**Background**

A university biomechanics laboratory develops knee implants and wants to compare prototypes before it pays for time on a certified wear machine. It needs a benchtop, motorised knee prosthesis simulator that moves one total knee through walking, stair climbing, rising and sitting under load. Its own engineers will run, adjust and repair it.

**Goals**

- Flexion from 0 to 105°, with a walking cycle (10 to 65° and back) in 6 s.
- Driven flexion, fore-aft shift, tibial rotation and axial load: 28.28 N m, 265 N (the ISO 14243-1 peak), 6 N m and 1,000 N.
- Fore-aft travel of ±10 mm at every flexion angle, and rotation of ±20°.
- Under load, the implants find their own seat in side shift and side tilt.
- Femoral components that differ by 4 mm in height can be set to the flexion axis. Tibial components may be 6 mm thinner than the reference.
- The axial load is measured close to the specimen.
- Specimens are changed with hand tools, without disturbing any drive.

**Constraints**

- Reference knee: femoral component 72 mm wide, condyle radius 37 mm, contacts 44 mm apart; tray 74 x 52 mm with a stem 15 mm across and 34 mm long.
- Bench space 750 x 750 mm, height 650 mm, mass up to 50 kg for two people to carry.
- The laboratory's stands and sensors screw to M6 threads on a 25 mm grid; the rig must accept them.
- Supply: 48 V DC, 400 W. Control electronics stand in a separate case.
- Dry indoor laboratory; greased specimens, no fluid bath.
- One rig a year. Parts and outside work should cost about 12,000 euros, without the control case.
- The maker is a small test-equipment builder with machining, sheet-metal work, welding and plastic printing. Casting, moulding, hardening, grinding and gear cutting are bought in, and it uses the usual component catalogues.

# The design

**Which half of the knee should swing**

The brief gives me 1,000 N along the tibia, 265 N of shear, 28.28 N m of flexion and 6 N m of rotation. The worst placing is the whole axial load on one condyle, 22 mm off centre.

A hexapod would give every motion at once, but it does not fit 12,000 euros. I stack single axes from catalogue drives. If the tibia swung, its lift and rotation drives would swing too: 3.9 kg about 0.26 m below the axis is 10 N m, a third of the flexion torque spent on dead weight. So the femur flexes, and the tibia stands below it on slide, turntable and lift.

A one-sided flexion bearing would carry 1,000 N x 0.15 m = 150 N m of tilt. Two uprights, 300 mm apart between centres, avoid that. With one condyle loaded the worse one sees 1,000 x 172/300 = 573 N. They are 25 x 50 aluminium bar and carry the axis 423 mm above the bench.

The base is a bought aluminium breadboard, 600 x 600 x 13, with the laboratory's own grid. In steel that plate would weigh 37 kg of the permitted 50; this one weighs 12.

**Turning the femur**

A NEMA 23 stepper of 1.9 N m with a 50:1 planetary gearhead needs 28.28/(50 x 0.8) = 0.71 N m. At 20:1 it would need 1.77, almost its holding torque. A sinusoidal walking cycle in 6 s peaks at 29°/s, and the drive is rated for 45.

The gearmotor lies on its own table of slotted profile, clamped by two milled straps. Table and upright will not line up exactly, so an Oldham coupling takes up to 1 mm of offset. The torque reaction goes through the table into the base. Both pivot shafts are case-hardened 16MnCr5, because the needles of the HK2016 bearings run directly on them. A hardened pin in each upright runs in a sector of the shaft's collar and stops flexion 1.6° outside the 0 to 120° working range.

**Letting the implant find its seat**

Two arms and two 8 mm plates make a frame 250 mm wide. A yoke hangs in it on a fore-aft pivot 103 mm above the flexion axis. At 90° the load puts 1,000 x 0.103 = 103 N m on that pivot. Its two needle bearings are 24.6 mm apart, so each takes 4.2 kN.

Plain bushes would be cheaper. At a friction of 0.1 they drag with 2 x 4.2 kN x 10 mm x 0.1 = 8.4 N m. One loaded condyle gives 22 N m times the cosine of flexion, so with the thrust discs' drag the femur would stick at about 63°. With needles only the acetal thrust discs drag, about 1,000 N x 13.6 mm x 0.2 = 2.7 N m, and it levels itself to about 80°.

The femoral holder slides sideways on hardened rods of 16 and 12 mm in ball bushes. The thick rod lies 5 mm below the flexion axis and the thin one 23 mm above it, so the thick one takes most of the load. The rods end in two bronze blocks that move 5 mm along ways in the yoke's cheeks, which sets the femur's height. An M8 screw clamps each block. At 15 N m it pulls about 15/(0.2 x 0.008) = 9.4 kN, and at a friction of 0.15 the two hold 2.8 kN. At 120° load and shear pull along the ways with 500 + 230 = 730 N.

The height is set with the drives dead. Before the clamp screws are drawn, the holder is pushed against a flat strip under the yoke bar. For the reference the gap there is 62 - 57 = 5 mm, so a component 4 mm lower takes the 9 mm strip. Milled strips of 5 to 9 mm and a 0.5 mm shim go into the box. The holder is printed, so they set it to a few tenths of a millimetre.

**Stacking the tibia's axes under 650 mm**

The swing frame reaches 555 mm. A rotation motor with gearhead directly under the turntable would add 190 mm and break the height limit. It therefore stands in front, and a belt with a 2:1 ratio drives the turntable. Together with a 14:1 gearhead, 6 N m needs 6/(28 x 0.8) = 0.27 N m at the motor.

The shear acts about 340 mm above the turntable bearing: 90 N m. A crossed roller bearing 15 mm high takes it. On its 66 mm roller circle that is 2 x 90/0.066 = 2.7 kN, and about 3.7 kN with the other loads, of 22.3 kN static.

The carriage runs on two miniature profile rails sunk in aluminium beams. At mid-stroke the worst ball carriage sees 610 N from the axial load and 634 N from the shear's moment, 1.24 kN of 2.84; with the tibia 10 mm forward it is 1.37. A captive screw actuator rated 600 N pushes it. The push rod's head floats in a T-slot, so the actuator does not fight the rails.

For the lift I compare a sliding screw with a ball screw. At 1,000 N and a 2 mm lead the first needs 0.91 N m at 35% efficiency, the second 0.35 at 90%. The ball screw also yields when the femur pushes back, which force control needs. I accept that it lets go without power. Its rod is a 20 mm ball spline: the shear bends it with 265 x 0.145 = 38 N m, about 60 with the axial load off centre, and the unit is rated for 100.

The load cell sits on the rod's end inside the cup's hub. A second spline nut takes shear and torque, so the cell sees the axial load. Disc springs over the cell soften a jolt, and a solid web catches an overload.

**Making one**

One rig pays for no mould or casting tool. The pieces of frame, slide and lift are mostly 6061 bar, milled or turned, so most are plain prisms with holes from few sides. Holder, cup, tray bed and the sleeves round the drives are printed. The rotation motor's sleeve is ABS, since a warm motor would let PLA creep and slacken the belt. The replica implants are solid ABS. One strap design holds both the flexion and the slide motor. Drives, rails, splines and bearings are bought.

Motor and encoder leads hang in free loops to keyed plugs on the base. The load cell has a smaller plug, so no encoder lead fits its socket.

**Assembly and change of specimens**

The left beam is screwed down first. The carriage then sets the right one parallel before its screws are drawn. Turntable, lift, rotation drive and cup follow. The uprights are slid onto the shafts before their feet are screwed down, so the bearings line themselves up. The motor table comes last.

To change specimens, the lift goes down and the frame to 90°, and the stop button cuts the drives' supply. The swing frame would then hang on its gearhead alone, with about 2.5 N m. So a 6 mm pin goes through the right upright into the arm, 25 mm from the axis, where it bears about 100 N. In service it stands in a hole of the right foot. Left in the arm, it would pass for a stop in homing. After each change flexion therefore seeks both stops, and unless it finds 123° between them the drives stay off.

Two clamp screws are turned out of the blocks, and holder, rods and blocks draw forward as one. The tray bed then lifts out of the cup.

**Check against the brief**

- Flexion 0 to 105°: met, 0 to 120°. Cycle in 6 s: met on rated speed, 45°/s against 29. Stairs, rising and sitting: within the range, but 105° takes at least 2.3 s; the laboratory has to say if that is quick enough.
- Flexion torque: missed as a steady load. At 90° the frame's weight adds 2.5 N m, which makes 30.8 of the rated 30, so a stronger gearhead must be chosen. With 1,000 N at 90° on both condyles, the small ball bushes bear about 594 N of 598 static, so there is no reserve. With everything on one condyle a large bush sees about 1.3 kN of 1.18 or, with the torque reversed, a small one about 670 N of 598: missed for that combination. Stronger bushes must replace both pairs, with reserve over these loads; whether holder and blocks have room for them has to be worked out.
- Shear 265 N: met, 600 N rated; the cup's spline nut bears 49 of 64 N m. Rotation 6 N m: met, 10 N m rated. Axial 1,000 N: the drive meets it, 1,200 N rated; the bushes' limit above still applies, and the ABS replicas, at an estimated 55 MPa with one condyle loaded, are to be tested; dishes of 70 mm radius would give 42, but end too soon.
- Fore-aft ±10 mm: met with the implants apart. The yoke comes down behind the cup in deep flexion, so the controller cuts the rear travel from 19 mm at 95° to 2 mm at 120°, which leaves 12 at 105°. In contact, the replica tray's dishes set the limit. With a radius of 70 mm they would end after about 7 mm of forward travel, so they have 160. The contact then runs 10 x 160/(160 - 37) = 13 mm back and reaches 3 mm further, and the tray ends at 19: met. Full forward travel and full rotation at once: missed on the replicas. At 20° a tray 52 mm deep leaves about 5 mm, so in contact the controller cuts the forward travel from 10 mm at 5° to 5 at 20°. Whether both are needed at once is still to be asked.
- Rotation ±20°: met with the implants apart, ±30°. In contact: met. Dishes of 70 mm would end at about 17°; in these the contact runs 7.2 x 1.3 = 9.4 mm back at 20°.
- Own seat: side shift met, 16 mm each way on ball bushes. Side tilt met to about 80° of flexion, missed beyond. At 90° the yoke's pivot lies along the load, so a fore-aft pivot under the tibia must take its place; with both, the knee would buckle sideways. Its room has to be worked out.
- Femoral height 4 mm: met, 5 mm of travel, set by strips with the drives dead. Thinner trays by 6 mm: met, the lift has 16 mm left after a 3 mm margin at the top.
- Load measured near the specimen: met in layout; the spline's friction error is to be tested. Shear and torque are not measured.
- Change with hand tools: met in layout, to be tested.
- Reference knee: met, femur 72 wide with radius 37 and contacts 44 apart, tray 74 x 52, stem 15 x 34. M6 grid: met, 24 x 24 holes at 25 mm.
- Space: met without the hood, about 617 x 643 x 555 mm with leads; the slide actuator overhangs the board by 43 mm. The hood has to stay within 750 x 750 x 650 mm.
- Mass 50 kg: estimated at 35 to 40 kg without the hood, to be weighed with it.
- Supply: all four drives at their peaks give 68 W of mechanical power; the current drawn is to be tested.
- Cost: not costed; parts and outside work have to be priced against the 12,000 euros. Catalogue drives, printed pieces and plain bar serve it.

The remaining trade-offs are mine: no brake, no guard over belt and coupling, and no sealing against fluid. While specimens are changed, the pin does the brake's work. After a stop in mid-cycle nothing does: unless motor and gearhead are shown to hold the frame's 2.5 N m unpowered, the flexion motor needs a brake. The missing guard can't stay: a hood over the rig must cut the drives' supply when it is opened. Its stand, its switch and the way out for the leads have to be worked out. Stronger bushes and gearhead, tibial pivot and hood are not in the model that follows yet, and they hold up its release. At its 1,000 N stall the slide would bend the lift's rod with 145 N m, so the controller backs it off above 600 N. That is still too much: with the axial load 18 mm behind the rod and 22 beside it, the rod bears 107 of its 100 N m and the cup's spline nut 80 of its 64. The limit must come down to about 350 N, which puts 57 on that nut.

design.py (build123d, millimetres) builds the pieces and their assembly, and ends with product, the parts list, where each made piece names the folder of its shop programs. Its other words: bodies: what moves as one, the first standing still; joins: how the copies of a body hold; joints: a tree, each at 0 in the pose drawn; after: joints that move first; holds_by: the pair that keeps a setting, or hand, or load; stops: copies that meet at the end of a range; couples: gears, screws, belts and cables; cables: drawn only; order: each copy with the way it comes from, and how far; show: about six seconds of the product at work; in_place: wound, tied or threaded where it sits; carries: the load of its use; yearly: how many are made in a year; spec: the ratings, loads, sizes and flows of such a product; drives: what moves each axis; tools: tool points with their payload; unit: two parts of one bought reducer or screw; tolerances: datums, sizes and fits that matter, by piece. Part 1 of 4:

FILE: design.py
"""Benchtop knee prosthesis simulator: four driven axes, two free ones, and one that is set and clamped.

x runs along the flexion axis, y along the slide (anterior at -y), z up from the bench.
"""
import math

from build123d import *


# ---- Standard holes and fasteners, by thread
PITCH = {3: 0.5, 4: 0.7, 5: 0.8, 6: 1, 8: 1.25, 10: 1.5, 14: 1.5}  # M14 is the fine thread of the slide actuator's rod
TAP_DRILL = {3: 2.5, 4: 3.3, 5: 4.2, 6: 5, 8: 6.8, 14: 12.5}
CLEAR = {3: 3.4, 4: 4.5, 5: 5.5, 6: 6.6, 8: 9, 10: 10.5}
CBORE = {3: 6.5, 4: 8, 5: 9.5, 6: 11, 8: 15}
CSINK, SUNK = {5: 11.2, 8: 17.92}, 0.3  # ISO 10642: the head, and how far it lies under the face
HEAD = {3: (5.5, 2.5), 4: (7, 3), 5: (8.5, 4), 6: (10, 5), 8: (13, 6), 10: (16, 8)}  # ISO 4762: diameter, key
NUT = {5: (8, 4.7), 6: (10, 5.2), 10: (16, 8.4), 14: (21, 7)}  # ISO 4032, M14 ISO 4035: across flats, height
NUT_COLLAR = (15, 12.8, 3)  # holds the nylon ring of an ISO 7040 M10: foot, top, height
WASHER = {4: (4.3, 9, 0.8), 5: (5.3, 10, 1), 8: (8.4, 16, 1.6), 10: (10.5, 20, 2)}  # ISO 7089
WAVE_T = 0.5  # DIN 137 washer, pressed flat: it keeps screws on printed pieces tight
GRUB_L, KEEPER_L, STEADY_GRUB_L = 8, 16, 35  # ISO 4026
DOWEL_D, DOWEL_L, DOWEL_DEEP = 6, 16, 9  # ISO 2338
DIAMOND_SHANK, DIAMOND_HEAD, DIAMOND = 6.01, 5.96, (5.2, 9.2)  # diamond pin; a rhombus with these diagonals leaves its head two lands 2 wide
LEAD = 0.5  # lead-in chamfer of every fit
PILOT_PLAY = 0.04  # comes off every spigot
PRINT_PLAY = 0.25  # on each side of a printed fit
TAP_RUNOUT = 3  # pitches of drilled hole under a blind thread
REAM_STOCK, REAM_RUNOUT = 0.2, 1  # the drill is smaller than the reamer and goes deeper

# ---- Base: optical breadboard, M6 on a 25 mm grid
GRID = 25
BASE_W, BASE_T = 600, 13
BASE_AT = (-112.5, -100)

# ---- Uprights
KNEE_Z = 423  # flexion axis
UPRIGHT_X, UPRIGHT_T, UPRIGHT_W = 150, 25, 50
FOOT_L, FOOT_H = 145, 50
FOOT_HOLES = [k * GRID for k in (-2.5, -1.5, 1.5, 2.5)]
FOOT_CBORE = 6.5
UPRIGHT_SCREWS, UPRIGHT_CBORE, UPRIGHT_THREAD = (-8.5, 8.5), 25, 18  # from under the foot
UPRIGHT_DOWELS = (-19, 19)
UPRIGHT_AXIS = KNEE_Z - BASE_T - FOOT_H
UPRIGHT_H = UPRIGHT_AXIS + 17
NEEDLE_D, NEEDLE_OD, NEEDLE_L = 20, 26, 16  # HK2016
NEEDLE_SEAT, NEEDLE_LIP, NEEDLE_DEEP = NEEDLE_OD - 0.03, 22, (UPRIGHT_T + NEEDLE_L) / 2  # R6 seat
STOP_R, STOP_L, STOP_DEEP, STOP_PLAY = 18, 20, 14, 0.5  # ISO 8734 pin under the flexion axis
PIN_SEAT = DOWEL_D - 0.02  # reamed undersize (P7) for the press fit of an m6 pin
LOCK_D, LOCK_L, LOCK_TIP = 6, 32, (3.5, 1.3)  # nylon-tipped set screw on each pivot bearing
FRAME_PIN = (6, 48, 14, 10)  # holds the swing frame at 90 degrees: diameter, length, head and its height
PIN_BORE, PIN_AT, PIN_DEEP, PIN_PARK = 6.2, 18, 12, 50  # its holes lie so far behind and below the flexion axis; depth in the arm; its place on the foot

# ---- Swing frame; heights are taken from the flexion axis
FLEXION = 4
FLEXION_MAX = 120
FLEXION_OVER = math.degrees(STOP_PLAY / STOP_R)  # from each end of the working range to its stop
FRAME_W, FRAME_TOP, FRAME_D = 250, 129, 60
ARM_T, ARM_W, ARM_LOW = 20, 50, 23
ARM_X = (FRAME_W - ARM_T) / 2
PLATE_T, PLATE_H = 8, 60
PLATE_GAP = FRAME_D - 2 * PLATE_T
HALVING = (ARM_W - PLATE_GAP) / 4  # arm and plate are each rebated so deep: the shoulders square the frame
FRAME_BOLTS = (81, 121)
TOP_BOLT = 103
THRUST_T, THRUST_D, THRUST_BORE = 1, 28, 20.4  # acetal washer
COLLAR_D, END_PLAY, SECTOR_W, SECTOR_DEEP = 40, 0.2, 8.5, 6
COLLAR_L = UPRIGHT_X - (UPRIGHT_T + FRAME_W) / 2 - THRUST_T - END_PLAY
SHAFT_SPIGOT, SHAFT_SPIGOT_L, SHAFT_THREAD = 16, 10, 18  # one M8 draws the collar against the arm
SHAFT_DOWEL, SHAFT_DOWEL_OUT = 14, 6  # its radius, and how far it stands out of the arm
IDLE_L, DRIVE_L = 35, 39  # the journals' ends, from the arm; the idle shaft ends inside its upright
RELIEF_W, RELIEF_D = 2, 19.2  # run-out of the grinding wheel

# ---- Yoke: abduction and proximal-distal shift
ABDUCTION, FEMUR_TRAVEL = 5, 5
SLEEVE_END, SLEEVE_END_L = 14, PLATE_T - 0.5  # spigots of the pivot sleeve in the plates
YOKE_LOW, YOKE_TOP, YOKE_PLAY = 62, 125, 0.4
YOKE_T = PLATE_GAP - 2 * THRUST_T - YOKE_PLAY  # between two acetal discs
YOKE_DISC_D = 34
YOKE_BEARING_Y = (YOKE_T - NEEDLE_L) / 2 - LEAD  # two HK2016 take the knee's moment about the pivot
CHEEK_GAP, CHEEK_T, CHEEK_LOW, REBATE = 120, 20, 23, 3
CHEEK_X = CHEEK_GAP / 2 + CHEEK_T
YOKE_L = CHEEK_GAP + 2 * REBATE
CHEEK_SCREWS, CHEEK_CBORE, YOKE_THREAD = (76, 112), 8.5, 19
CHEEK_DOWEL, CHEEK_DOWEL_Y = sum(CHEEK_SCREWS) / 2, 12  # behind on the right, in front on the left
WAY_W, WAY_DEEP, WAY_TOP = 22, 12, 52  # way of a slide block in each cheek, open at the lower end
BLOCK_L, BLOCK_T, BLOCK_PLAY = 68, WAY_DEEP, 0.06
BLOCK_Z = WAY_TOP - BLOCK_L / 2
CLAMP_Z, CLAMP_D, CLAMP_L, CLAMP_HEAD = 41, 8, 20, (13, 5.3)  # ISO 4017: it draws the block against the floor of its way
CLAMP_SLOT = FEMUR_TRAVEL - (CLEAR[CLAMP_D] - CLAMP_D) / 2  # between the centres of its slot in the cheek

# ---- Side shift and femoral holder
MAIN_D, ROD_D = 16, 12  # hardened shafting, h6; the main rod lies nearest the flexion axis and takes most of the load
ROD_Y, ROD_Z = -4, {MAIN_D: -5, ROD_D: 23}
ROD_PLAY, ROD_FLOAT = 0.03, 0.5  # the rods are glued into the left block and float in the right one, so that each block is clamped on its own
ROD_L = CHEEK_GAP + 2 * (BLOCK_T - ROD_FLOAT)
CAP_D, CAP_L, CAP_SEAT, CAP_Z = 20, 15, 5, ROD_Z[MAIN_D]  # abduction stop
BUSH = {MAIN_D: (28, 37), ROD_D: (21, 30)}  # linear ball bushes LM16UU and LM12UU: outside, length
BUSH_GROOVES = {MAIN_D: (26.5, 1.6), ROD_D: (23, 1.3)}  # their ring grooves, which key the glue: span, width
BUSH_GLUE, BUSH_LIP, LIP_PLAY = 0.3, 2, 1  # the bushes are glued in against a lip while the rods align them
HOLDER_W, HOLDER_FRONT, HOLDER_BACK, HOLDER_TOP, HOLDER_LOW = 88, -32, 20, 57, -27
HOLDER_CUTS = [(HOLDER_FRONT, -8), (-15, HOLDER_LOW), (10, HOLDER_LOW), (HOLDER_BACK, -17)]  # the implant's bone cuts
CEMENT = 0.3  # before and behind the holder; the implant seats on the distal cut
BUSH_END = HOLDER_W / 2 - BUSH_LIP
SPACER_L = {d: 2 * (BUSH_END - length) - PRINT_PLAY for d, (_, length) in BUSH.items()}
SIDE_SHIFT = (CHEEK_GAP - HOLDER_W) / 2

# ---- Replica implants
CONDYLE_R, TROCHLEA_R, CONDYLE_X, CROWN_R, FEMUR_W = 37, 43, 22, 30, 72
CONDYLE_TOP, NOTCH_W, NOTCH_Y = 22, 18, -8
PEG_D, PEG_L, PEG_PLAY = 6, 5, 0.6
FLANGE_OUTLINE = [(-37, -24), (-28, -12), (-19, 4), (-11, 18), (-1, 22), (8, 16), (18, 1), (31, -13), (37, -24)]
TRAY_W, TRAY_D, TRAY_T, TRAY_SLOPE, DISH_R = 74, 52, 12.5, 3, 160
TRAY_NOTCH_W, TRAY_NOTCH_D = 12, 13
STEM_D, STEM_TIP, STEM_L, STEM_STEP = 15, 11, 34, (12.5, 14)  # the step: diameter under it, depth

# ---- Tibial cup; heights are taken from the underside of its neck
CUP_R, CUP_OVAL, CUP_H, CUP_WALL = 50, 0.82, 113.5, 4
NECK_R, NECK_H, NECK_CHAMFER, SHOULDER_Z, SHOULDER_R = 33, 27, 4, 41, 20
SPLINE_D, SPLINE_ROOT, SPLINE_FLUTE = 20, 15.3, 8  # ball spline 20 with three crests
SPLINE_NUT, CUP_NUT_L, NUT_KEYWAY = 30, 50, (4, 26, 2.5)  # its nut in the cup; the keyway's width, length, depth
NUT_SCREWS = (18, 32)  # two M4 in that keyway
CUP_HUB_D, CUP_HUB_H, HUB_LID_T, CUP_PCD, CUP_THREAD = 44, 73.5, 3, 32, 12.5
CELL_D, CELL_H, CELL_BUTTON, CELL_SEAT = 20, 7, (5, 1), 20.3  # button load cell on the rod's end
CELL_GLAND, CELL_GLAND_Z = (3.5, 5), 4  # where its lead leaves: diameter and length, height
SPRING_D, SPRING_BORE, SPRING_T, SPRING_H, SPRINGS = 20, 10.2, 1.1, 1.55, 4  # DIN 2093 A 20, stacked alternately on the cell
SHIM = (SPRING_D, 14, 1)  # DIN 988, between cell and springs
OVERLOAD_GAP = 1.5  # the springs give 0.9 at 1000 N; at 1700 N the spline's end meets the hub's web, and the cell takes no more
SPRING_Z = CUP_HUB_H - SPRINGS * SPRING_H
ROD_TIP = SPRING_Z - SHIM[2] - CELL_H
ROD_END_D, WEB_BORE, WEB_TOP, KEEPER_Z = 15, 15.5, 58.5, 54  # the lift rod's end passes through the web, and the keeper screw holds it there
ROD_GROOVE_D, ROD_GROOVE = 11, (KEEPER_Z - 2.5 - OVERLOAD_GAP, KEEPER_Z + 2.5)  # the keeper screw touches neither flank under load
LEAD_WAY, LEAD_FLOOR = 5, 55  # the load cell's lead lies in a slot that is open at the hub's top, and in a groove of the cup
CUP_SEAT = CUP_HUB_H + HUB_LID_T
CUP_FLOOR = CUP_SEAT + 5.4
CONE_R, CONE_TOP, CONE_BLEND = 30, CUP_FLOOR + 16, 10  # 45 degree seat of the tray bed
BED_LOW, BED_PROUD, BED_PLAY = CUP_FLOOR + 6, 1, 0.25
KEY_W, KEY_OUT, KEY_TOP = 6, 3, CUP_H - 5  # a rib in front lets the bed in one way only
TRAY_Z = CUP_H - 1

# ---- Motors: NEMA 23 with encoder
MOTOR_W, MOTOR_P, MOTOR_CHAMFER, MOTOR_RELIEF, MOTOR_FLANGE = 57, 47.14, 4, 4.8, 5
MOTOR_L, ENCODER_L, ENCODER_BEVEL, LID_SCREWS, SEAM = 76, 24, 3, 32, 0.6
OUTLET_W, OUTLET_H, OUTLET_L, OUTLET_PITCH = 24, 10, 18, 11
STATOR_R, ROTOR_R, AIR_GAP, END_CAP = 23, 15, 0.3, 9
MOTOR_SHAFT = 8
ADAPTER_L, STAGE_L, SUN_D, PLANET_D = 23, 14, 10, 15
RING_START, RING_L = 22, 10  # the housing's rings, from the adapter

# ---- Flexion drive and its table
FLEXION_RATIO = 50
GEAR_X, GEAR_D, GEAR_L, GEAR_FLANGE_W, GEAR_FLANGE_T = -201, 56, 100, 60, 8
GEAR_PILOT, GEAR_RECESS = (42, 9), (37, 8)
GEAR_SHAFT, GEAR_SHAFT_L, GEAR_KEY = 14, 19, (5, 16, 2, 2.3)  # DIN 6885 B key: width, length, proud, hub depth
OLDHAM_D, HUB_L, HUB_SCREW = 36, 8, 11  # Oldham coupling with two like hubs: it takes up 1 mm between table and upright
CROSS_D, CROSS_T, CROSS_BORE = 38, 19, 16  # its disc is a ring round both shaft ends
DOG_W, DOG_H, DOG_ROOT, DOG_PLAY, CROSS_PLAY = 10, 8, 0.5, 0.04, 0.25  # the flanks bear 21 MPa at 28.28 N m
STUB_D, STUB_L = GEAR_SHAFT - 0.02, HUB_L + DOG_H + LEAD  # the drive shaft's end in the second hub
CROSS_Z = -GEAR_X - FRAME_W / 2 - DRIVE_L - HUB_L - CROSS_PLAY - CROSS_T  # from the gearhead's flange
HUB_Z = CROSS_Z - CROSS_PLAY - HUB_L
LEG_W, LEG_X, LEG_Y = 45, (-375, -300), 105
SLOT_W, SLOT_LIP, SLOT_ROOM, SLOT_DEEP, SLOT_FLOOR, LEG_CORE = 10.2, 4.5, 20.5, 14, 13, 10  # profile 45 x 45, slot 10, 1.9 kg/m
LEG_CHANNEL, LEG_CHANNELS = 9, 33  # its hollow corners and their pitch
TABLE_T = 10
TABLE_Z = KNEE_Z - MOTOR_W / 2
TABLE_X = sum(LEG_X) / 2
TABLE_W, TABLE_L = LEG_X[1] - LEG_X[0] + LEG_W, 2 * LEG_Y + LEG_W
LEG_GAP = 1  # the top rides on its brackets, which set the gearhead level with the flexion axis
LEG_L = TABLE_Z - TABLE_T - LEG_GAP - BASE_T
TIE_W, TIE_H, TIE_L = 30, 20, 2 * LEG_Y - LEG_W
ANGLE_T, ANGLE_R, ANGLE_W, ANGLE_LONG, ANGLE_SHORT = 3, 3, 30, 138, 81
ANGLE_HOLES = [20 + 2 * GRID * k for k in range(3)]
TIE_HOLES = [side * (TIE_L / 2 - h) for side in (-1, 1) for h in ANGLE_HOLES[:2]]
STRAP_W, STRAP_WALL, STRAP_TOP, STRAP_SPAN, STRAP_EAR = 22, 8, 10, 126, 11.5
STRAP_GAP, STRAP_CORNER = 1.2, 4.25  # the ears stand clear on any NEMA 23 body from 56.4 up, so the screws clamp the motor
STRAP_SCREW = 2 * GRID
STRAP_X = (-344, -290)

# ---- Captive linear actuators (slide and lift), from the face of the flange
STROKE, SCREW_LEAD = 40, 2
ACT_FLANGE_W, ACT_FLANGE_T, ACT_HOLES, ACT_BOSS = 50, 5, 38, (28, 2.5)
ACT_TUBE_W, ACT_TUBE, ACT_HOUSING, ACT_L, ACT_CAP, ACT_PANEL = 44, 52, 106, 160, 20, (28, 14, 0.5)
ACT_ROD, ACT_OUT = 14, 25  # the slide's rod, and how far out its jam nut stands at mid-stroke
ACT_SCREW, ACT_THREAD, ACT_SPARE = 10, 14, 2  # Tr10 screw; the rod's thread beyond and behind the nut
JAM_H = NUT[ACT_ROD][1]
ACT_TIP = ACT_OUT + JAM_H + ACT_THREAD
ACT_GUIDE_W, ACT_GUIDE_L = 26, 10  # keeps the slide's rod from turning
ACT_SIDE_HOLES, ACT_SIDE_THREAD = (-81, -99), 13.5  # each side of the lift's bearing housing is a mounting face with two M6
ACT_SIDE_DOWELS = [(y, sum(ACT_SIDE_HOLES) / 2) for y in (-16, 16)]  # and two holes 6 H7
ACT_SPIGOT, ACT_SPIGOT_L = 40, 5  # M40 x 1 of the flange in the tube
LIFT_OUT, LIFT_BOSS, LIFT_BOSS_H = 22, 34, 1.5  # flange to cup at mid-stroke; the head of the lift's spline nut
LIFT_NUT_L, LIFT_COLLAR, BALL_SCREW, BALL_NUT_L = 59, (26, 3), 12, 14

# ---- Slide
BEAM_X, BEAM_W, BEAM_H, BEAM_L, BEAM_Y = 2 * GRID, 40, 20, 300, -37.5
BEAM_HOLES, BEAM_CBORE = (-5 * GRID, 5 * GRID), 11
TIBIA_Y = -5  # lift axis, as the slide stands; places on the carriage are taken from it
CARRIAGE_W, CARRIAGE_T, CARRIAGE_FRONT, CARRIAGE_BACK, CARRIAGE_GAP = 140, 8, -145, 56, 0.5
CARRIAGE_Z = BASE_T + BEAM_H + CARRIAGE_GAP
DECK_Z = CARRIAGE_Z + CARRIAGE_T
RAIL_W, RAIL_H, RAIL_L, RAIL_Y, RAIL_SINK = 12, 8, 150, 11, (3.5, 6, 4.5)  # miniature profile rail 12, sunk in the beam
RAIL_HOLES = [(k - 2.5) * GRID for k in range(6)]
RUNNER_W, RUNNER_L, RUNNER_STEEL, RUNNER_H, RUNNER_GAP = 27, 34.7, 21.7, 13, 3  # its ball carriage
RUNNER_HOLES, RUNNER_THREAD, RUNNER_CBORE = (20, 15), 3.5, 5
RUNNER_Y = (-56, 16)
RAIL_Z = BEAM_H + CARRIAGE_GAP - RUNNER_H
TROUGH_W, TROUGH_L, TROUGH_R = 29, 160, 6.5
SEAT_W, SEAT_R, RAIL_SHOULDER = RAIL_W + 0.05, 4.5, 1.5
SLIDE_Y, SLIDE_Z, SLIDE_STRAP_Y = -283, BASE_T + MOTOR_W / 2, -14.5 * GRID
BRACKET_W, BRACKET_L, BRACKET_T, BRACKET_GAP = 66, 60, 5, 34
FORK_W, FORK_H, FORK_GAP, FORK_ROOT = 52, (MOTOR_W + ACT_FLANGE_W) / 2, ACT_BOSS[0] + 1, 6.5
BRACKET_HOLES = [(x, k * GRID - SLIDE_Y) for x in (-GRID, GRID) for k in (-10.5, -9.5)]
COUPLING_D, COUPLING_L, COUPLING_CHAMFER, COUPLING_FLATS = 25, 33, 1.5, 22
COUPLING_SCREW, COUPLING_THREAD, COUPLING_DRILL = 26, 16.5, 19
PUSH_W, PUSH_NOSE, PUSH_TAB, PUSH_H, PUSH_SCREWS = 28, 20, 20, 16, [(-7, 10), (7, 10)]
PUSH_D, PUSH_PLAY = 10, 0.05
PUSH_GROOVE = (9, 5)  # takes both set screws, however the rod is turned
PUSH_HEAD, PUSH_NECK = 6, (6, 8)  # the rod's head floats in a T-slot of the block
TEE_W, TEE_NECK, TEE_WALL, TEE_R = 17, 7, 6, 2.75
TEE_Y = TEE_WALL + PUSH_HEAD + PUSH_PLAY - PUSH_NOSE
PUSH_L = TIBIA_Y + CARRIAGE_FRONT + TEE_Y - (SLIDE_Y + ACT_TIP)  # it butts on the actuator's rod
PUSH_GROOVE_Z = PUSH_L + ACT_THREAD - COUPLING_SCREW

# ---- Turntable
ROTATION = 30
ROLLER_BORE, ROLLER_OD, ROLLER_H, ROLLER_PITCH, ROLLER_D = 35, 95, 15, 66, 6  # bolted crossed roller bearing 35 x 95 x 15
INNER_PCD, OUTER_PCD, OUTER_CBORE = 45, 83, 4.4
RECESS_DEEP, RELIEF_DEEP = 1.5, 2.5  # the outer ring's pilot, and room under the inner ring
ROLLER_Z = DECK_Z - RECESS_DEEP
ROTATION_OVER = math.degrees(STOP_PLAY / (INNER_PCD / 2))  # a screw head under the inner ring runs in a slot of the plate
PULLEY_BOSS, SPIGOT_L = (58, 0.5), 22
BELT_PITCH, BELT_W, BELT_TEETH, BELT_BACK, BELT_LAND = 5, 15, 93, 1.17, 0.57  # HTD 5M
BELT_TOOTH = [(0.58, 1.94), (1.07, 1.61), (1.44, 0.97), (1.8, 0)]
SMALL_TEETH, LARGE_TEETH, PULLEY_FACE, PULLEY_RIM, PULLEY_HUB = 25, 50, 17, 1.5, (27, 11)
PULLEY_SCREW = PULLEY_FACE + PULLEY_RIM + 5
SMALL_R, LARGE_R = (n * BELT_PITCH / math.tau for n in (SMALL_TEETH, LARGE_TEETH))
BELT_FREE = BELT_TEETH * BELT_PITCH - math.pi * (SMALL_R + LARGE_R)
CENTRES = (BELT_FREE + math.sqrt(BELT_FREE**2 - 8 * (LARGE_R - SMALL_R) ** 2)) / 4
PULLEY_Z = ROLLER_Z + ROLLER_H + PULLEY_BOSS[1]
DISC_D, DISC_T = 102, 8
DISC_CBORE = 4.2  # the heads lie under the lift actuator
DISC_Z = PULLEY_Z + PULLEY_FACE

# ---- Lift
LIFT_LOW = DISC_Z + DISC_T
LID_GAP = 1  # the actuator hangs between its brackets, with the encoder's lid clear of the disc
LIFT_H = LID_GAP + ACT_L
LIFT_Z = LIFT_LOW + LIFT_H
LIFT_SLEEVE_W, LIFT_SLEEVE_D, LIFT_SLEEVE_H = 69, 64, 82
EAR_T, EAR_W, EAR_H, EAR_FOOT, EAR_FOOT_T, EAR_CORNER = 10, 46, 88, 21, 8, 7
PAD_LOW, PAD_RISE = LIFT_H - ACT_HOUSING + 1, 2.5  # the bracket's pad bears on the housing through a window of the sleeve
EAR_HOLES_X, EAR_CBORE, EAR_DOWEL_DEEP = 15, 6, 6
EAR_SCREWS = [(EAR_HOLES_X, y) for y in (-12, 12)]
PILOT_X, PILOT_SLOT = MOTOR_W / 2 + EAR_HOLES_X, 1  # a dowel in each foot sets the lift on the disc: a hole on the right, a slot on the left
CUP_Z = LIFT_Z + LIFT_OUT

# ---- Rotation drive; heights are taken from the gearhead's face
ROTATION_RATIO = 14
P52_D, P52_L, P52_PCD, P52_PILOT, P52_SHAFT, P52_SHAFT_L, P52_KEY = 52, 90, 40, (32, 2.7), 12, 25, (4, 16, 1.5, 1.8)
P52_Z = 92
SUPPORT_W, SUPPORT_D, SUPPORT_FLOOR, SUPPORT_H, SUPPORT_NOTCH = 72, 80, 6, 108, (58, 18)
STEADY_Z, INSERT_D, INSERT_L = (26, 60), 6, 8
POST_W, POST_T, POST_H = 16, 15, 103
POST_FOOT_L, POST_FOOT_T, POST_SLOTS, POST_SLOT_W, POST_SLIDE = 58, 8, (27, 41), 6, 4
POST_X = SUPPORT_W / 2 + POST_W / 2
LUG_T, POST_BOLTS = 10, (18, 43)

UP = (Align.CENTER, Align.CENTER, Align.MIN)
DOWN = (Align.CENTER, Align.CENTER, Align.MAX)
X, Y, Z = Vector(1, 0, 0), Vector(0, 1, 0), Vector(0, 0, 1)
SIDES = (-1, 1)


# ======== Features that many pieces share; the holes and turned() work on the part being built
def facing(point, way):
    """A place whose z axis points along way."""
    return Location(Plane(origin=point, z_dir=way))


def circle_of(diameter, count=4, start=45):
    turns = [math.radians(start + 360 * k / count) for k in range(count)]
    return [(diameter / 2 * math.cos(t), diameter / 2 * math.sin(t)) for t in turns]


def square_of(pitch):
    return [(a * pitch / 2, b * pitch / 2) for a in SIDES for b in SIDES]


def at_height(points, z):
    return [(x, y, z) for x, y in points]


def bore(points, way, d, depth, lead=0):
    """Holes into a face that looks along way."""
    with Locations(*[facing(p, way) for p in points]):
        Cylinder(d / 2, depth, align=DOWN, mode=Mode.SUBTRACT)
        if lead:
            Cone(d / 2, d / 2 + lead, lead, align=DOWN, mode=Mode.SUBTRACT)


def drilled_depth(d, thread):
    return thread + TAP_RUNOUT * PITCH[d]


def blind_thread(points, way, d, thread):
    bore(points, way, d, thread)
    bore(points, way, TAP_DRILL[d], drilled_depth(d, thread))


def dowel_hole(points, way, depth, d=DOWEL_D):
    bore(points, way, d, depth, LEAD)
    bore(points, way, DOWEL_D - REAM_STOCK, depth + REAM_RUNOUT)


def counterbore(points, way, d, depth, sunk):
    bore(points, way, CLEAR[d], depth)
    bore(points, way, CBORE[d], sunk)


def countersink(points, way, d, depth):
    bore(points, way, CLEAR[d], depth, (CSINK[d] - CLEAR[d]) / 2 + SUNK)


def turned(*profile):
    """Revolves a half section (radius, z) about z."""
    with BuildSketch(Plane.XZ) as half:
        Polygon(*profile, align=None)
    revolve(half.sketch, Axis.Z)


def arc_slot(radius, start, sweep, width, z):
    with BuildSketch(Plane.XY.offset(z)) as slot:
        with BuildLine() as path:
            CenterArc((0, 0), radius, start, sweep)
        SlotArc(path.edge(), width)
    return slot.sketch


def ring(d, hole, length, lead=0):
    with BuildPart() as part:
        Cylinder(d / 2, length, align=UP)
        Cylinder(hole / 2, length, align=UP, mode=Mode.SUBTRACT)
        if lead:
            chamfer(part.edges().filter_by(GeomType.CIRCLE), lead)
    return part.part


# ======== Uprights
def make_foot():
    with BuildPart() as foot:
        Box(UPRIGHT_T, FOOT_L, FOOT_H, align=UP)
        counterbore([(0, y, FOOT_H) for y in FOOT_HOLES], Z, 6, FOOT_H, FOOT_CBORE)
        counterbore([(0, y, 0) for y in UPRIGHT_SCREWS], -Z, 8, FOOT_H, UPRIGHT_CBORE)
        dowel_hole([(0, y, FOOT_H) for y in UPRIGHT_DOWELS], Z, DOWEL_L / 2)
        bore([(0, PIN_PARK, FOOT_H)], Z, PIN_BORE, FOOT_H)  # the frame pin stands here in service
    return foot.part


def make_upright():
    """The bearing is pressed in from +x, the outer side."""
    with BuildPart() as upright:
        Box(UPRIGHT_T, UPRIGHT_W, UPRIGHT_H, align=UP)
        bore([(UPRIGHT_T / 2, 0, UPRIGHT_AXIS)], X, NEEDLE_SEAT, NEEDLE_DEEP, LEAD)  # seat of an HK2016
        bore([(UPRIGHT_T / 2, 0, UPRIGHT_AXIS)], X, NEEDLE_LIP, UPRIGHT_T)
        blind_thread([(0, y, 0) for y in UPRIGHT_SCREWS], -Z, 8, UPRIGHT_THREAD)
        dowel_hole([(0, y, 0) for y in UPRIGHT_DOWELS], -Z, DOWEL_DEEP)
        dowel_hole([(-UPRIGHT_T / 2, 0, UPRIGHT_AXIS - STOP_R)], -X, STOP_DEEP, PIN_SEAT)
        bore([(UPRIGHT_T / 2, PIN_AT, UPRIGHT_AXIS - PIN_AT)], X, PIN_BORE, UPRIGHT_T, LEAD)
        bore([(0, -UPRIGHT_W / 2, UPRIGHT_AXIS)], -Y, LOCK_D, UPRIGHT_W)  # tapped from both edges, so that it serves left and right
    return upright.part


def make_frame_pin():
    """Its head bears on z = 0."""
    d, length, head, rise = FRAME_PIN
    with BuildPart() as pin:
        turned((0, -length), (d / 2 - LEAD, -length), (d / 2, LEAD - length), (d / 2, 0), (head / 2, 0), (head / 2, rise - LEAD), (head / 2 - LEAD, rise), (0, rise))
    return pin.part


# ======== Swing frame
def make_arm():
    """The pivot shaft stands on +x, the outer side."""
    with BuildPart() as arm:
        with Locations((0, 0, -ARM_LOW)):
            Box(ARM_T, ARM_W, ARM_LOW + FRAME_TOP, align=UP)
        with Locations(*[(0, s * ARM_W / 2, FRAME_TOP) for s in SIDES]):
            Box(ARM_T, 2 * HALVING, PLATE_H, align=DOWN, mode=Mode.SUBTRACT)
        bore([(ARM_T / 2, 0, 0)], X, SHAFT_SPIGOT, SHAFT_SPIGOT_L + 1, LEAD)
        dowel_hole([(ARM_T / 2, 0, SHAFT_DOWEL)], X, DOWEL_L - SHAFT_DOWEL_OUT)
        countersink([(-ARM_T / 2, 0, 0)], -X, 8, ARM_T)
        bore([(ARM_T / 2, PIN_AT, PIN_AT)], X, PIN_BORE, PIN_DEEP, LEAD)  # meets the right upright's hole at 90 degrees
        bore([(0, ARM_W / 2, z) for z in FRAME_BOLTS], Y, CLEAR[6], ARM_W)
    return arm.part


def make_frame_plate():
    """Lies on its outer face: y is the height above the flexion axis."""
    with BuildPart() as plate:
        with Locations((0, FRAME_TOP - PLATE_H / 2)):
            Box(FRAME_W, PLATE_H, PLATE_T, align=UP)
            with Locations(*[(s * ARM_X, 0, PLATE_T) for s in SIDES]):
                Box(ARM_T, PLATE_H, HALVING, align=DOWN, mode=Mode.SUBTRACT)
        bore([(s * ARM_X, y, PLATE_T) for s in SIDES for y in FRAME_BOLTS], Z, CLEAR[6], PLATE_T)
        bore([(0, TOP_BOLT, PLATE_T)], Z, SLEEVE_END, PLATE_T, 0.3)
    return plate.part


def stop_sector(side):
    """Its ends stop flexion on the upright's pin."""
    inset = math.degrees((SECTOR_W - DOWEL_D) / 2 / STOP_R) - FLEXION_OVER
    return arc_slot(STOP_R, side * inset, side * (FLEXION_MAX - 2 * inset), SECTOR_W, COLLAR_L)


def pivot_shaft(end, side):
    """Spigot, collar and journal in one; the collar bears on the arm at z = 0, and x points down the arm."""
    spigot, collar, neck, r = (SHAFT_SPIGOT - PILOT_PLAY) / 2, COLLAR_D / 2, RELIEF_D / 2, NEEDLE_D / 2
    turned((0, -SHAFT_SPIGOT_L), (spigot - LEAD, -SHAFT_SPIGOT_L), (spigot, LEAD - SHAFT_SPIGOT_L), (spigot, 0), (collar - LEAD, 0), (collar, LEAD),
           (collar, COLLAR_L - LEAD), (collar - LEAD, COLLAR_L), (neck, COLLAR_L), (neck, COLLAR_L + RELIEF_W), (r, COLLAR_L + RELIEF_W),
           (r, end - LEAD), (r - LEAD, end), (0, end))
    blind_thread([(0, 0, -SHAFT_SPIGOT_L)], -Z, 8, SHAFT_THREAD)
    dowel_hole([(-SHAFT_DOWEL, 0, 0)], -Z, SHAFT_DOWEL_OUT + 1)
    extrude(stop_sector(side), SECTOR_DEEP, -Z, mode=Mode.SUBTRACT)


def keyseat():
    """Outline of the drive shaft's keyseat on its floor; it runs out past the shaft's end."""
    width, _, proud, _ = GEAR_KEY
    with BuildSketch(Plane.ZX.offset(GEAR_SHAFT / 2 + proud - width)) as seat:
        SlotCenterPoint((DRIVE_L + STUB_L, 0), (DRIVE_L, 0), width)
    return seat.sketch


def make_idle_shaft():
    with BuildPart() as shaft:
        pivot_shaft(IDLE_L, 1)
    return shaft.part


def make_drive_shaft():
    """It ends in a keyed stub for the coupling's second hub."""
    r, end = STUB_D / 2, DRIVE_L + STUB_L
    with BuildPart() as shaft:
        pivot_shaft(DRIVE_L, -1)
        turned((0, DRIVE_L), (r, DRIVE_L), (r, end - LEAD), (r - LEAD, end), (0, end))
        extrude(keyseat(), NEEDLE_D, Y, mode=Mode.SUBTRACT)  # DIN 6885
    return shaft.part


def make_coupling_hub():
    """Bore and keyway run on through the tongue, so that the whole key bears; the set screw stands on the key."""
    top = HUB_L + DOG_H
    with BuildPart() as hub:
        add(ring(OLDHAM_D, GEAR_SHAFT, top, LEAD))
        with Locations(*[(0, s * (OLDHAM_D + DOG_W - DOG_PLAY) / 2, top) for s in SIDES]):
            Box(OLDHAM_D, OLDHAM_D, DOG_H, align=DOWN, mode=Mode.SUBTRACT)
        chamfer(hub.edges().filter_by(Axis.X).group_by(Axis.Z)[-1], DOG_ROOT)
        Box(GEAR_SHAFT / 2 + GEAR_KEY[3], GEAR_KEY[0], top, align=(Align.MIN, Align.CENTER, Align.MIN), mode=Mode.SUBTRACT)  # DIN 6885
        bore([(OLDHAM_D / 2, 0, HUB_SCREW)], X, 5, (OLDHAM_D - GEAR_SHAFT) / 2 - GEAR_KEY[3])
    return hub.part


def make_coupling_disc():
    """Floats, greased, on the two tongues. The slots cross inside its bore, so a full bridge lies behind each."""
    with BuildPart() as disc:
        add(ring(CROSS_D, CROSS_BORE, CROSS_T, LEAD))
        for plane, z in ((Plane.YZ, 0), (Plane.XZ, CROSS_T)):
            with BuildSketch(plane):
                with Locations((0, z)):
                    RectangleRounded(DOG_W, 2 * DOG_H, DOG_ROOT)
            extrude(amount=CROSS_D, both=True, mode=Mode.SUBTRACT)
    return disc.part


def make_thrust_washer():
    return ring(THRUST_D, THRUST_BORE, THRUST_T)


def make_pivot_sleeve():
    """Raceway of two HK2016; its shoulders space the plates, and its spigots pass the knee's moment into them on edge."""
    hole, r, end, shoulder = CLEAR[10] / 2, NEEDLE_D / 2, (SLEEVE_END - PILOT_PLAY) / 2, PLATE_GAP / 2
    tip = shoulder + SLEEVE_END_L
    half = [(r, shoulder - 0.3), (r - 0.3, shoulder), (end, shoulder), (end, tip - LEAD), (end - LEAD, tip), (hole, tip)]
    with BuildPart() as sleeve:
        turned(*half, *[(x, -z) for x, z in half[::-1]])
    return sleeve.part


def make_yoke_disc():
    return ring(YOKE_DISC_D, THRUST_BORE, THRUST_T)


# ======== Yoke and side shift
def make_slide_block():
    """Its inner face lies at z = 0, and y is the height above the flexion axis. Its outer face is clamped, dry, in the cheek's way."""
    with BuildPart() as block:
        with BuildSketch():
            with Locations((0, BLOCK_Z)):
                SlotOverall(BLOCK_L, WAY_W - BLOCK_PLAY, rotation=90)
        extrude(amount=BLOCK_T)
        chamfer(block.edges().group_by(Axis.Z)[-1], LEAD)
        for d, y in ROD_Z.items():
            bore([(0, y, 0)], -Z, d + ROD_PLAY, BLOCK_T, LEAD)
        bore([(0, CLAMP_Z, BLOCK_T)], Z, CLAMP_D, BLOCK_T)
    return block.part


def make_yoke_bar():
    with BuildPart() as bar:
        with Locations((0, 0, YOKE_LOW)):
            Box(YOKE_L, YOKE_T, YOKE_TOP - YOKE_LOW, align=UP)
        for s in SIDES:
            bore([(0, s * YOKE_T / 2, TOP_BOLT)], s * Y, NEEDLE_SEAT, YOKE_T, LEAD)  # seat of an HK2016
            blind_thread([(s * YOKE_L / 2, 0, z) for z in CHEEK_SCREWS], s * X, 8, YOKE_THREAD)
            dowel_hole([(s * YOKE_L / 2, s * CHEEK_DOWEL_Y, CHEEK_DOWEL)], s * X, DOWEL_L / 2)
    return bar.part


def cheek_way():
    """Outline of the way; it runs out past the cheek's lower end."""
    length = WAY_TOP + CHEEK_LOW + WAY_W
    with BuildSketch(Plane.YZ) as way:
        with Locations((ROD_Y, WAY_TOP - length / 2)):
            SlotOverall(length, WAY_W, rotation=90)
    return way.sketch


def clamp_slot():
    """The clamp screw's way through the cheek; its lower end stops the block."""
    with BuildSketch(Plane.YZ) as slot:
        with Locations((ROD_Y, CLAMP_Z - CLAMP_SLOT / 2)):
            SlotCenterToCenter(CLAMP_SLOT, CLEAR[CLAMP_D], rotation=90)
    return slot.sketch


def make_cheek(side):
    """The inner face lies at x = 0; the yoke bar seats in its rebate."""
    with BuildPart() as cheek:
        with Locations((side * CHEEK_T / 2, 0, -CHEEK_LOW)):
            Box(CHEEK_T, YOKE_T, CHEEK_LOW + YOKE_TOP, align=UP)
        with Locations((0, 0, YOKE_LOW)):
            Box(2 * REBATE, YOKE_T, YOKE_TOP, align=UP, mode=Mode.SUBTRACT)
        extrude(cheek_way(), side * WAY_DEEP, mode=Mode.SUBTRACT)
        counterbore([(side * CHEEK_T, 0, z) for z in CHEEK_SCREWS], side * X, 8, CHEEK_T, CHEEK_CBORE)
        dowel_hole([(side * REBATE, side * CHEEK_DOWEL_Y, CHEEK_DOWEL)], -side * X, DOWEL_DEEP)
        bore([(0, ROD_Y, CAP_Z)], -side * X, 5, CHEEK_T)
        extrude(clamp_slot(), side * CHEEK_T, mode=Mode.SUBTRACT)
    return cheek.part


def make_left_cheek():
    return make_cheek(-1)


def make_right_cheek():
    return make_cheek(1)


def guide_rod(d):
    with BuildPart() as rod:
        Cylinder(d / 2, ROD_L)
        chamfer(rod.edges().filter_by(GeomType.CIRCLE), LEAD)
    return rod.part


def make_main_rod():
    return guide_rod(MAIN_D)


def make_cross_rod():
    return guide_rod(ROD_D)


def bush_spacer(d):
    """Keeps the two bushes of a rod at the ends of the holder."""
    return ring(BUSH[d][0], d + 3 * LIP_PLAY, SPACER_L[d], LEAD)


def make_main_spacer():
    return bush_spacer(MAIN_D)


def make_cross_spacer():
    return bush_spacer(ROD_D)


def make_stop_cap():
    with BuildPart() as cap:
        Cylinder(CAP_D / 2, CAP_L, align=UP)
        chamfer(cap.edges().filter_by(GeomType.CIRCLE), LEAD)
        counterbore([(0, 0, CAP_L)], Z, 5, CAP_L, CAP_L - CAP_SEAT)
    return cap.part


def make_femoral_holder():
    r = (HOLDER_BACK - HOLDER_FRONT) / 2
    front, back = (HOLDER_FRONT, HOLDER_TOP - r), (HOLDER_BACK, HOLDER_TOP - r)
    with BuildPart() as holder:
        with BuildSketch(Plane.YZ):
            with BuildLine():
                Polyline(front, *HOLDER_CUTS, back)
                ThreePointArc(back, (HOLDER_FRONT + r, HOLDER_TOP), front)
            make_face()
        extrude(amount=HOLDER_W / 2, both=True)
        chamfer(holder.faces().filter_by(Axis.X).edges(), LEAD)
        for d, z in ROD_Z.items():  # the bushes go in from the left
            bore([(-HOLDER_W / 2, ROD_Y, z)], -X, BUSH[d][0] + BUSH_GLUE, HOLDER_W - BUSH_LIP, LEAD)
            bore([(HOLDER_W / 2, ROD_Y, z)], X, d + LIP_PLAY, BUSH_LIP)
        bore([(s * CONDYLE_X, 0, HOLDER_LOW) for s in SIDES], -Z, PEG_D + PEG_PLAY, PEG_L + 1)
    return holder.part


# ======== Replica implants, cup
def make_femoral_implant():
    """Two crowned condyles about the flexion axis, which run out into the anterior flange."""
    def drop(dx):
        return CROWN_R - math.sqrt(CROWN_R**2 - dx**2)

    edge, inner, core = FEMUR_W / 2, CONDYLE_X - 10, -10
    with BuildSketch(Plane.XZ) as section:
        with BuildLine():
            crowns = [ThreePointArc((s * edge, drop(edge - CONDYLE_X) - CONDYLE_R), (s * CONDYLE_X, -CONDYLE_R), (s * inner, drop(CONDYLE_X - inner) - CONDYLE_R)) for s in SIDES]
            TangentArc(crowns[0] @ 1, crowns[1] @ 1, tangent=crowns[0] % 1)
            Polyline(crowns[0] @ 0, (-edge, core), (edge, core), crowns[1] @ 0)
        make_face()
    with BuildPart() as femur:
        revolve(section.sketch, Axis((0, 0, TROCHLEA_R - CONDYLE_R), -X), 130)
        with BuildSketch(Plane.XZ):
            with BuildLine():
                Spline(*FLANGE_OUTLINE)
                Polyline(FLANGE_OUTLINE[0], (FLANGE_OUTLINE[0][0], -TROCHLEA_R), (FLANGE_OUTLINE[-1][0], -TROCHLEA_R), FLANGE_OUTLINE[-1])
            make_face()
        extrude(amount=2 * TROCHLEA_R, both=True, mode=Mode.INTERSECT)
        revolve(section.sketch, Axis.X, 140)
        with BuildSketch(Plane.YZ):  # the bone cuts
            cuts = [(y + math.copysign(CEMENT, y), z) for y, z in HOLDER_CUTS]
            Polygon((cuts[0][0], HOLDER_TOP), *cuts, (cuts[-1][0], CONDYLE_TOP), (TROCHLEA_R, CONDYLE_TOP), (TROCHLEA_R, HOLDER_TOP), align=None)
        extrude(amount=FEMUR_W, both=True, mode=Mode.SUBTRACT)
        with BuildSketch():  # the notch between the condyles
            with Locations((0, NOTCH_Y + TROCHLEA_R)):
                SlotOverall(2 * TROCHLEA_R, NOTCH_W, rotation=90)
        extrude(amount=TROCHLEA_R, both=True, mode=Mode.SUBTRACT)
        with Locations(*[(s * CONDYLE_X, 0, HOLDER_LOW) for s in SIDES]):
            Cylinder(PEG_D / 2, PEG_L, align=UP)
    return femur.part


def tray_outline(play=0):
    with BuildSketch() as outline:
        RectangleRounded(TRAY_W + 2 * play, TRAY_D + 2 * play, 0.46 * TRAY_D + play)
    return outline.sketch


def make_tibial_implant():
    """A stemmed tray with two dishes; its underside lies at z = 0."""
    low = KNEE_Z - CONDYLE_R - CUP_Z - TRAY_Z
    with BuildPart() as tibia:
        extrude(tray_outline(), 2 * TRAY_T)
        split(bisect_by=Plane(Location((0, 0, TRAY_T), (-TRAY_SLOPE, 0, 0))), keep=Keep.BOTTOM)
        with Locations(*[Location((s * CONDYLE_X, -TIBIA_Y, low + DISH_R), (90, 0, 0)) for s in SIDES]):
            Sphere(DISH_R, rotation=(0, 0, 90), mode=Mode.SUBTRACT)
        with BuildSketch():
            with Locations((0, TRAY_D / 2)):
                SlotOverall(2 * TRAY_NOTCH_D, TRAY_NOTCH_W, rotation=90)
        extrude(amount=2 * TRAY_T, mode=Mode.SUBTRACT)
        neck, step = STEM_STEP
        turned((0, 0), (STEM_D / 2, 0), (STEM_D / 2, 1 - step), (neck / 2, -step), (STEM_TIP / 2, -STEM_L), (0, -STEM_L))
        fillet(tibia.edges().sort_by(Axis.Z)[0], STEM_TIP / 3)
    return tibia.part


def cup_hollow():
    """Half section of the cup's room, from its floor to the rim."""
    r = CUP_R - CUP_WALL
    return [(CONE_R, CUP_FLOOR), (r, CONE_TOP), (r, CUP_H)]


CUP_SCREWS = circle_of(CUP_PCD)


def cup_key(play=0):
    """The rib on the cup's front wall; with play, the bed's groove for it."""
    with BuildPart() as rib:
        with Locations((0, -(CUP_R - CUP_WALL) * CUP_OVAL, KEY_TOP + 4 * play)):
            Box(KEY_W + 2 * play, 2 * (KEY_OUT + play), KEY_TOP - CUP_FLOOR, align=DOWN)
        chamfer(rib.edges().group_by(Axis.Z)[-1], 2 * LEAD)
    return rib.part


def make_cup_hub():
    """Rides on the lift rod by a spline nut, which takes shear, bending and torque: only the axial load reaches the load cell.
    Cell and springs drop in from above, and the web under them is the overload stop."""
    r = CUP_HUB_D / 2
    with BuildPart() as hub:
        Cylinder(r, CUP_HUB_H, align=UP)
        chamfer(hub.edges().filter_by(GeomType.CIRCLE), LEAD)
        bore([(0, 0, 0)], -Z, SPLINE_NUT, CUP_NUT_L, LEAD)
        bore([(0, 0, 0)], -Z, WEB_BORE, CUP_HUB_H)
        bore([(0, 0, CUP_HUB_H)], Z, CELL_SEAT, CUP_HUB_H - WEB_TOP, LEAD)
        with Locations((0, 0, LEAD_FLOOR)):
            Box(LEAD_WAY, CUP_HUB_D, CUP_HUB_H, align=(Align.CENTER, Align.MIN, Align.MIN), mode=Mode.SUBTRACT)
        blind_thread(at_height(CUP_SCREWS, CUP_HUB_H), Z, 4, CUP_THREAD)
        bore([(-r, 0, z) for z in NUT_SCREWS], -X, 4, r)
        bore([(r, 0, KEEPER_Z)], X, 4, r)
    return hub.part


def make_hub_lid():
    """Upper seat of the springs; the cup's screws clamp it on the hub."""
    with BuildPart() as lid:
        Cylinder(CUP_HUB_D / 2, HUB_LID_T, align=UP)
        bore(at_height(CUP_SCREWS, HUB_LID_T), Z, CLEAR[4], HUB_LID_T)
    return lid.part


def make_tibial_cup():
    with BuildPart() as cup:
        with BuildSketch(Plane.XZ) as half:
            Polygon((0, 0), (NECK_R, 0), (NECK_R, NECK_H), (CUP_R, SHOULDER_Z), (CUP_R, CUP_H), *cup_hollow()[::-1], (0, CUP_FLOOR), align=None)
            fillet([v for v in half.vertices() if v.X == CUP_R and v.Y < CUP_H], SHOULDER_R)
            fillet([v for v in half.vertices() if v.X == NECK_R and v.Y > 0], 3)
            chamfer([v for v in half.vertices() if v.X == NECK_R and v.Y == 0], NECK_CHAMFER)
            fillet([v for v in half.vertices() if v.X == NECK_R and abs(v.Y - NECK_CHAMFER) < 0.01], 2 * NECK_CHAMFER)
            fillet([v for v in half.vertices() if v.X > NECK_R and v.Y == CUP_H], 1.5)
            fillet([v for v in half.vertices() if v.X < CUP_R and v.Y == CONE_TOP], CONE_BLEND)
        revolve(axis=Axis.Z)
        scale(by=(1, CUP_OVAL, 1), about=(0, 0, 0))
        add(cup_key())
        bore([(0, 0, 0)], -Z, CUP_HUB_D + 2 * PRINT_PLAY, CUP_SEAT, LEAD)
        bore(at_height(CUP_SCREWS, CUP_FLOOR), Z, CLEAR[4], CUP_FLOOR - CUP_SEAT)
        bore([(0, 0, CUP_FLOOR)], Z, STEM_D, CUP_FLOOR - CUP_SEAT)  # room for the tip of the tray's stem
        Box(LEAD_WAY, NECK_R * CUP_OVAL + 1, ROD_TIP + CELL_H, align=(Align.CENTER, Align.MIN, Align.MIN), mode=Mode.SUBTRACT)
    return cup.part


def make_tray_bed():
    """The plug that takes the tray's stem and keeps it from turning; it stands on the cup's cone."""
    (r0, z0), (r1, z1), _ = cup_hollow()
    r, top, flare = r1 - BED_PLAY, CUP_H + BED_PROUD, (r1 - r0) / (z1 - z0)
    with BuildPart() as bed:
        with BuildSketch(Plane.XZ) as half:
            Polygon((0, BED_LOW), (r0 + (BED_LOW - z0) * flare, BED_LOW), (r, z1 - BED_PLAY / flare), (r, CUP_H - 2), (r - 3, top), (0, top), align=None)
            fillet([v for v in half.vertices() if v.X == r and v.Y < z1], CONE_BLEND)
        revolve(axis=Axis.Z)
        scale(by=(1, CUP_OVAL, 1), about=(0, 0, 0))
        add(cup_key(BED_PLAY), mode=Mode.SUBTRACT)
        extrude(Pos(0, 0, TRAY_Z) * tray_outline(BED_PLAY), top, mode=Mode.SUBTRACT)
        bore([(0, 0, TRAY_Z)], Z, STEM_D + 2 * BED_PLAY, STEM_L)
    return bed.part


# ======== Motor table
def leg_section():
    """Outline of the slotted profile, corner by corner."""
    h, lip, floor = LEG_W / 2, LEG_W / 2 - SLOT_LIP, LEG_W / 2 - SLOT_DEEP
    half = [(h - 0.6, h - 0.6), (h, h - 2.5), (h, SLOT_W / 2), (lip, SLOT_W / 2), (lip, SLOT_ROOM / 2), (floor + (SLOT_ROOM - SLOT_FLOOR) / 2, SLOT_ROOM / 2), (floor, SLOT_FLOOR / 2)]
    side = [(x, -y) for x, y in half] + half[:0:-1]
    return [(x * c - y * s, x * s + y * c) for c, s in ((1, 0), (0, 1), (-1, 0), (0, -1)) for x, y in side]


def make_table_leg():
    with BuildPart() as leg:
        with BuildSketch():
            Polygon(*leg_section(), align=None)
            Circle(LEG_CORE / 2, mode=Mode.SUBTRACT)
            with Locations(*square_of(LEG_CHANNELS)):
                Rectangle(LEG_CHANNEL, LEG_CHANNEL, mode=Mode.SUBTRACT)
        extrude(amount=LEG_L)
    return leg.part


def make_tie_bar():
    with BuildPart() as bar:
        Box(TIE_W, TIE_L, TIE_H, align=UP)
        bore([(0, y, TIE_H) for y in TIE_HOLES], Z, CLEAR[6], TIE_H)
    return bar.part

def make_angle_bracket():
    """The outer corner lies on the x axis; the short arm runs along y, the long one up."""
    with BuildPart() as angle:
        with BuildSketch(Plane.YZ) as section:
            Polygon((0, 0), (ANGLE_SHORT, 0), (ANGLE_SHORT, ANGLE_T), (ANGLE_T, ANGLE_T), (ANGLE_T, ANGLE_LONG), (0, ANGLE_LONG), align=None)
            fillet([v for v in section.vertices() if v.X == v.Y == ANGLE_T], ANGLE_R)
            fillet([v for v in section.vertices() if v.X == v.Y == 0], ANGLE_R + ANGLE_T)
        extrude(amount=ANGLE_W / 2, both=True)
        bore([(0, y, ANGLE_T) for y in ANGLE_HOLES[:2]], Z, CLEAR[6], ANGLE_T)
        bore([(0, ANGLE_T, z) for z in ANGLE_HOLES], Y, CLEAR[6], ANGLE_T)
    return angle.part


TABLE_HOLES = [(x - TABLE_X, y) for x in LEG_X for y in TIE_HOLES] + [(x - TABLE_X, s * STRAP_SCREW) for x in STRAP_X for s in SIDES]


def make_table_top():
    with BuildPart() as top:
        Box(TABLE_W, TABLE_L, TABLE_T, align=UP)
        bore(at_height(TABLE_HOLES, TABLE_T), Z, 6, TABLE_T)
    return top.part


def make_motor_strap():
    """An arch over a NEMA 23 body that lies on z = 0."""
    wall, top = MOTOR_W / 2 + STRAP_WALL, MOTOR_W + STRAP_TOP
    half = [(MOTOR_W / 2 + 0.1, MOTOR_W), (MOTOR_W / 2 + 0.1, STRAP_GAP), (STRAP_SPAN / 2, STRAP_GAP), (STRAP_SPAN / 2, STRAP_EAR), (wall, STRAP_EAR), (wall, top)]
    with BuildPart() as strap:
        with BuildSketch(Plane.XZ) as arch:
            Polygon(*half, *[(-x, z) for x, z in half[::-1]], align=None)
            fillet([v for v in arch.vertices() if v.Y == MOTOR_W or (v.Y == STRAP_EAR and abs(v.X) == wall)], STRAP_CORNER)
        extrude(amount=STRAP_W / 2, both=True)
        bore([(s * STRAP_SCREW, 0, STRAP_EAR) for s in SIDES], Z, CLEAR[6], STRAP_EAR)
    return strap.part


# ======== Slide
def beam_pocket(width, corner):
    with BuildSketch() as pocket:
        with Locations((0, RAIL_Y)):
            RectangleRounded(width, TROUGH_L, corner)
    return pocket.sketch


def make_guide_beam():
    """A trough under the carriage holds the rail between two low shoulders."""
    with BuildPart() as beam:
        Box(BEAM_W, BEAM_L, BEAM_H, align=UP)
        extrude(Pos(0, 0, RAIL_Z + RAIL_SHOULDER) * beam_pocket(TROUGH_W, TROUGH_R), BEAM_H, mode=Mode.SUBTRACT)
        extrude(Pos(0, 0, RAIL_Z) * beam_pocket(SEAT_W, SEAT_R), BEAM_H, mode=Mode.SUBTRACT)
        bore([(0, RAIL_Y + y, RAIL_Z) for y in RAIL_HOLES], Z, 3, RAIL_Z)
        counterbore([(0, y, BEAM_H) for y in BEAM_HOLES], Z, 6, BEAM_H, BEAM_CBORE)
    return beam.part


RUNNERS = [(s * BEAM_X, y) for s in SIDES for y in RUNNER_Y]
RUNNER_THREADS = [(a * RUNNER_HOLES[0] / 2, b * RUNNER_HOLES[1] / 2) for a in SIDES for b in SIDES]
RUNNER_SCREWS = [(x + u, y + v) for x, y in RUNNERS for u, v in RUNNER_THREADS]
INNER_SCREWS, OUTER_SCREWS = circle_of(INNER_PCD, 8, 0), circle_of(OUTER_PCD, 8, 22.5)
POST_SCREWS = [(s * POST_X, y - CENTRES) for s in SIDES for y in POST_SLOTS]
CARRIAGE_THREADS = POST_SCREWS + [(x, CARRIAGE_FRONT + y) for x, y in PUSH_SCREWS]


def stop_slot():
    """Its ends stop the turntable."""
    return arc_slot(INNER_PCD / 2, -90 - ROTATION, 2 * ROTATION, HEAD[4][0] + 2 * STOP_PLAY, 0)


def make_carriage_plate():
    with BuildPart() as plate:
        with Locations((0, (CARRIAGE_FRONT + CARRIAGE_BACK) / 2)):
            Box(CARRIAGE_W, CARRIAGE_BACK - CARRIAGE_FRONT, CARRIAGE_T, align=UP)
        bore([(0, 0, CARRIAGE_T)], Z, ROLLER_OD, RECESS_DEEP)
        bore([(0, 0, CARRIAGE_T)], Z, ROLLER_PITCH + ROLLER_D, RELIEF_DEEP)
        extrude(stop_slot(), CARRIAGE_T, Z, mode=Mode.SUBTRACT)
        counterbore(at_height(RUNNER_SCREWS, CARRIAGE_T), Z, 3, CARRIAGE_T, RUNNER_CBORE)
        bore(at_height(OUTER_SCREWS, CARRIAGE_T), Z, 4, CARRIAGE_T)
        bore(at_height(CARRIAGE_THREADS, CARRIAGE_T), Z, 5, CARRIAGE_T)
    return plate.part


def head_pocket():
    with BuildSketch() as pocket:
        with Locations((0, TEE_Y)):
            RectangleRounded(TEE_W, PUSH_HEAD + PUSH_PLAY, TEE_R, align=(Align.CENTER, Align.MAX))
    return pocket.sketch


def make_push_block():
    """Hooks over the front edge of the carriage plate, which runs along the x axis."""
    with BuildPart() as block:
        with BuildSketch(Plane.YZ):
            Polygon((-PUSH_NOSE, 0), (0, 0), (0, CARRIAGE_T), (PUSH_TAB, CARRIAGE_T), (PUSH_TAB, PUSH_H), (-PUSH_NOSE, PUSH_H), align=None)
        extrude(amount=PUSH_W / 2, both=True)
        extrude(head_pocket(), PUSH_H, mode=Mode.SUBTRACT)
        with Locations((0, TEE_Y, 0)):
            Box(TEE_NECK, PUSH_NOSE, PUSH_H, align=(Align.CENTER, Align.MAX, Align.MIN), mode=Mode.SUBTRACT)
        countersink(at_height(PUSH_SCREWS, PUSH_H), Z, 5, PUSH_H)
    return block.part


def make_push_rod():
    """The face of its head lies at z = 0."""
    r, neck, root = (PUSH_D - PUSH_PLAY) / 2, PUSH_NECK[0] / 2, PUSH_HEAD + PUSH_NECK[1]
    floor, (low, high) = PUSH_GROOVE[0] / 2, (PUSH_GROOVE_Z + s * PUSH_GROOVE[1] / 2 for s in SIDES)
    with BuildPart() as rod:
        turned((0, 0), (r - LEAD, 0), (r, LEAD), (r, PUSH_HEAD), (neck, PUSH_HEAD), (neck, root), (r, root),
               (r, low), (floor, low), (floor, high), (r, high), (r, PUSH_L - LEAD), (r - LEAD, PUSH_L), (0, PUSH_L))
    return rod.part


def make_coupling():
    with BuildPart() as coupling:
        Cylinder(COUPLING_D / 2, COUPLING_L, align=UP)
        chamfer(coupling.edges().filter_by(GeomType.CIRCLE), COUPLING_CHAMFER)
        Box(COUPLING_FLATS, 2 * COUPLING_D, COUPLING_L, align=UP, mode=Mode.INTERSECT)  # a spanner holds it against the jam nut
        bore([(0, 0, 0)], -Z, ACT_ROD, COUPLING_THREAD)  # M14 x 1.5
        bore([(0, 0, 0)], -Z, TAP_DRILL[ACT_ROD], COUPLING_DRILL)
        bore([(0, 0, COUPLING_L)], Z, PUSH_D, COUPLING_L, LEAD)
        for way in (X, Y):
            bore([way * COUPLING_D / 2 + Z * COUPLING_SCREW], way, 5, COUPLING_D / 2)
    return coupling.part


BRACKET_SCREWS = [(x, 0, MOTOR_W / 2 + z) for x, z in square_of(ACT_HOLES)]
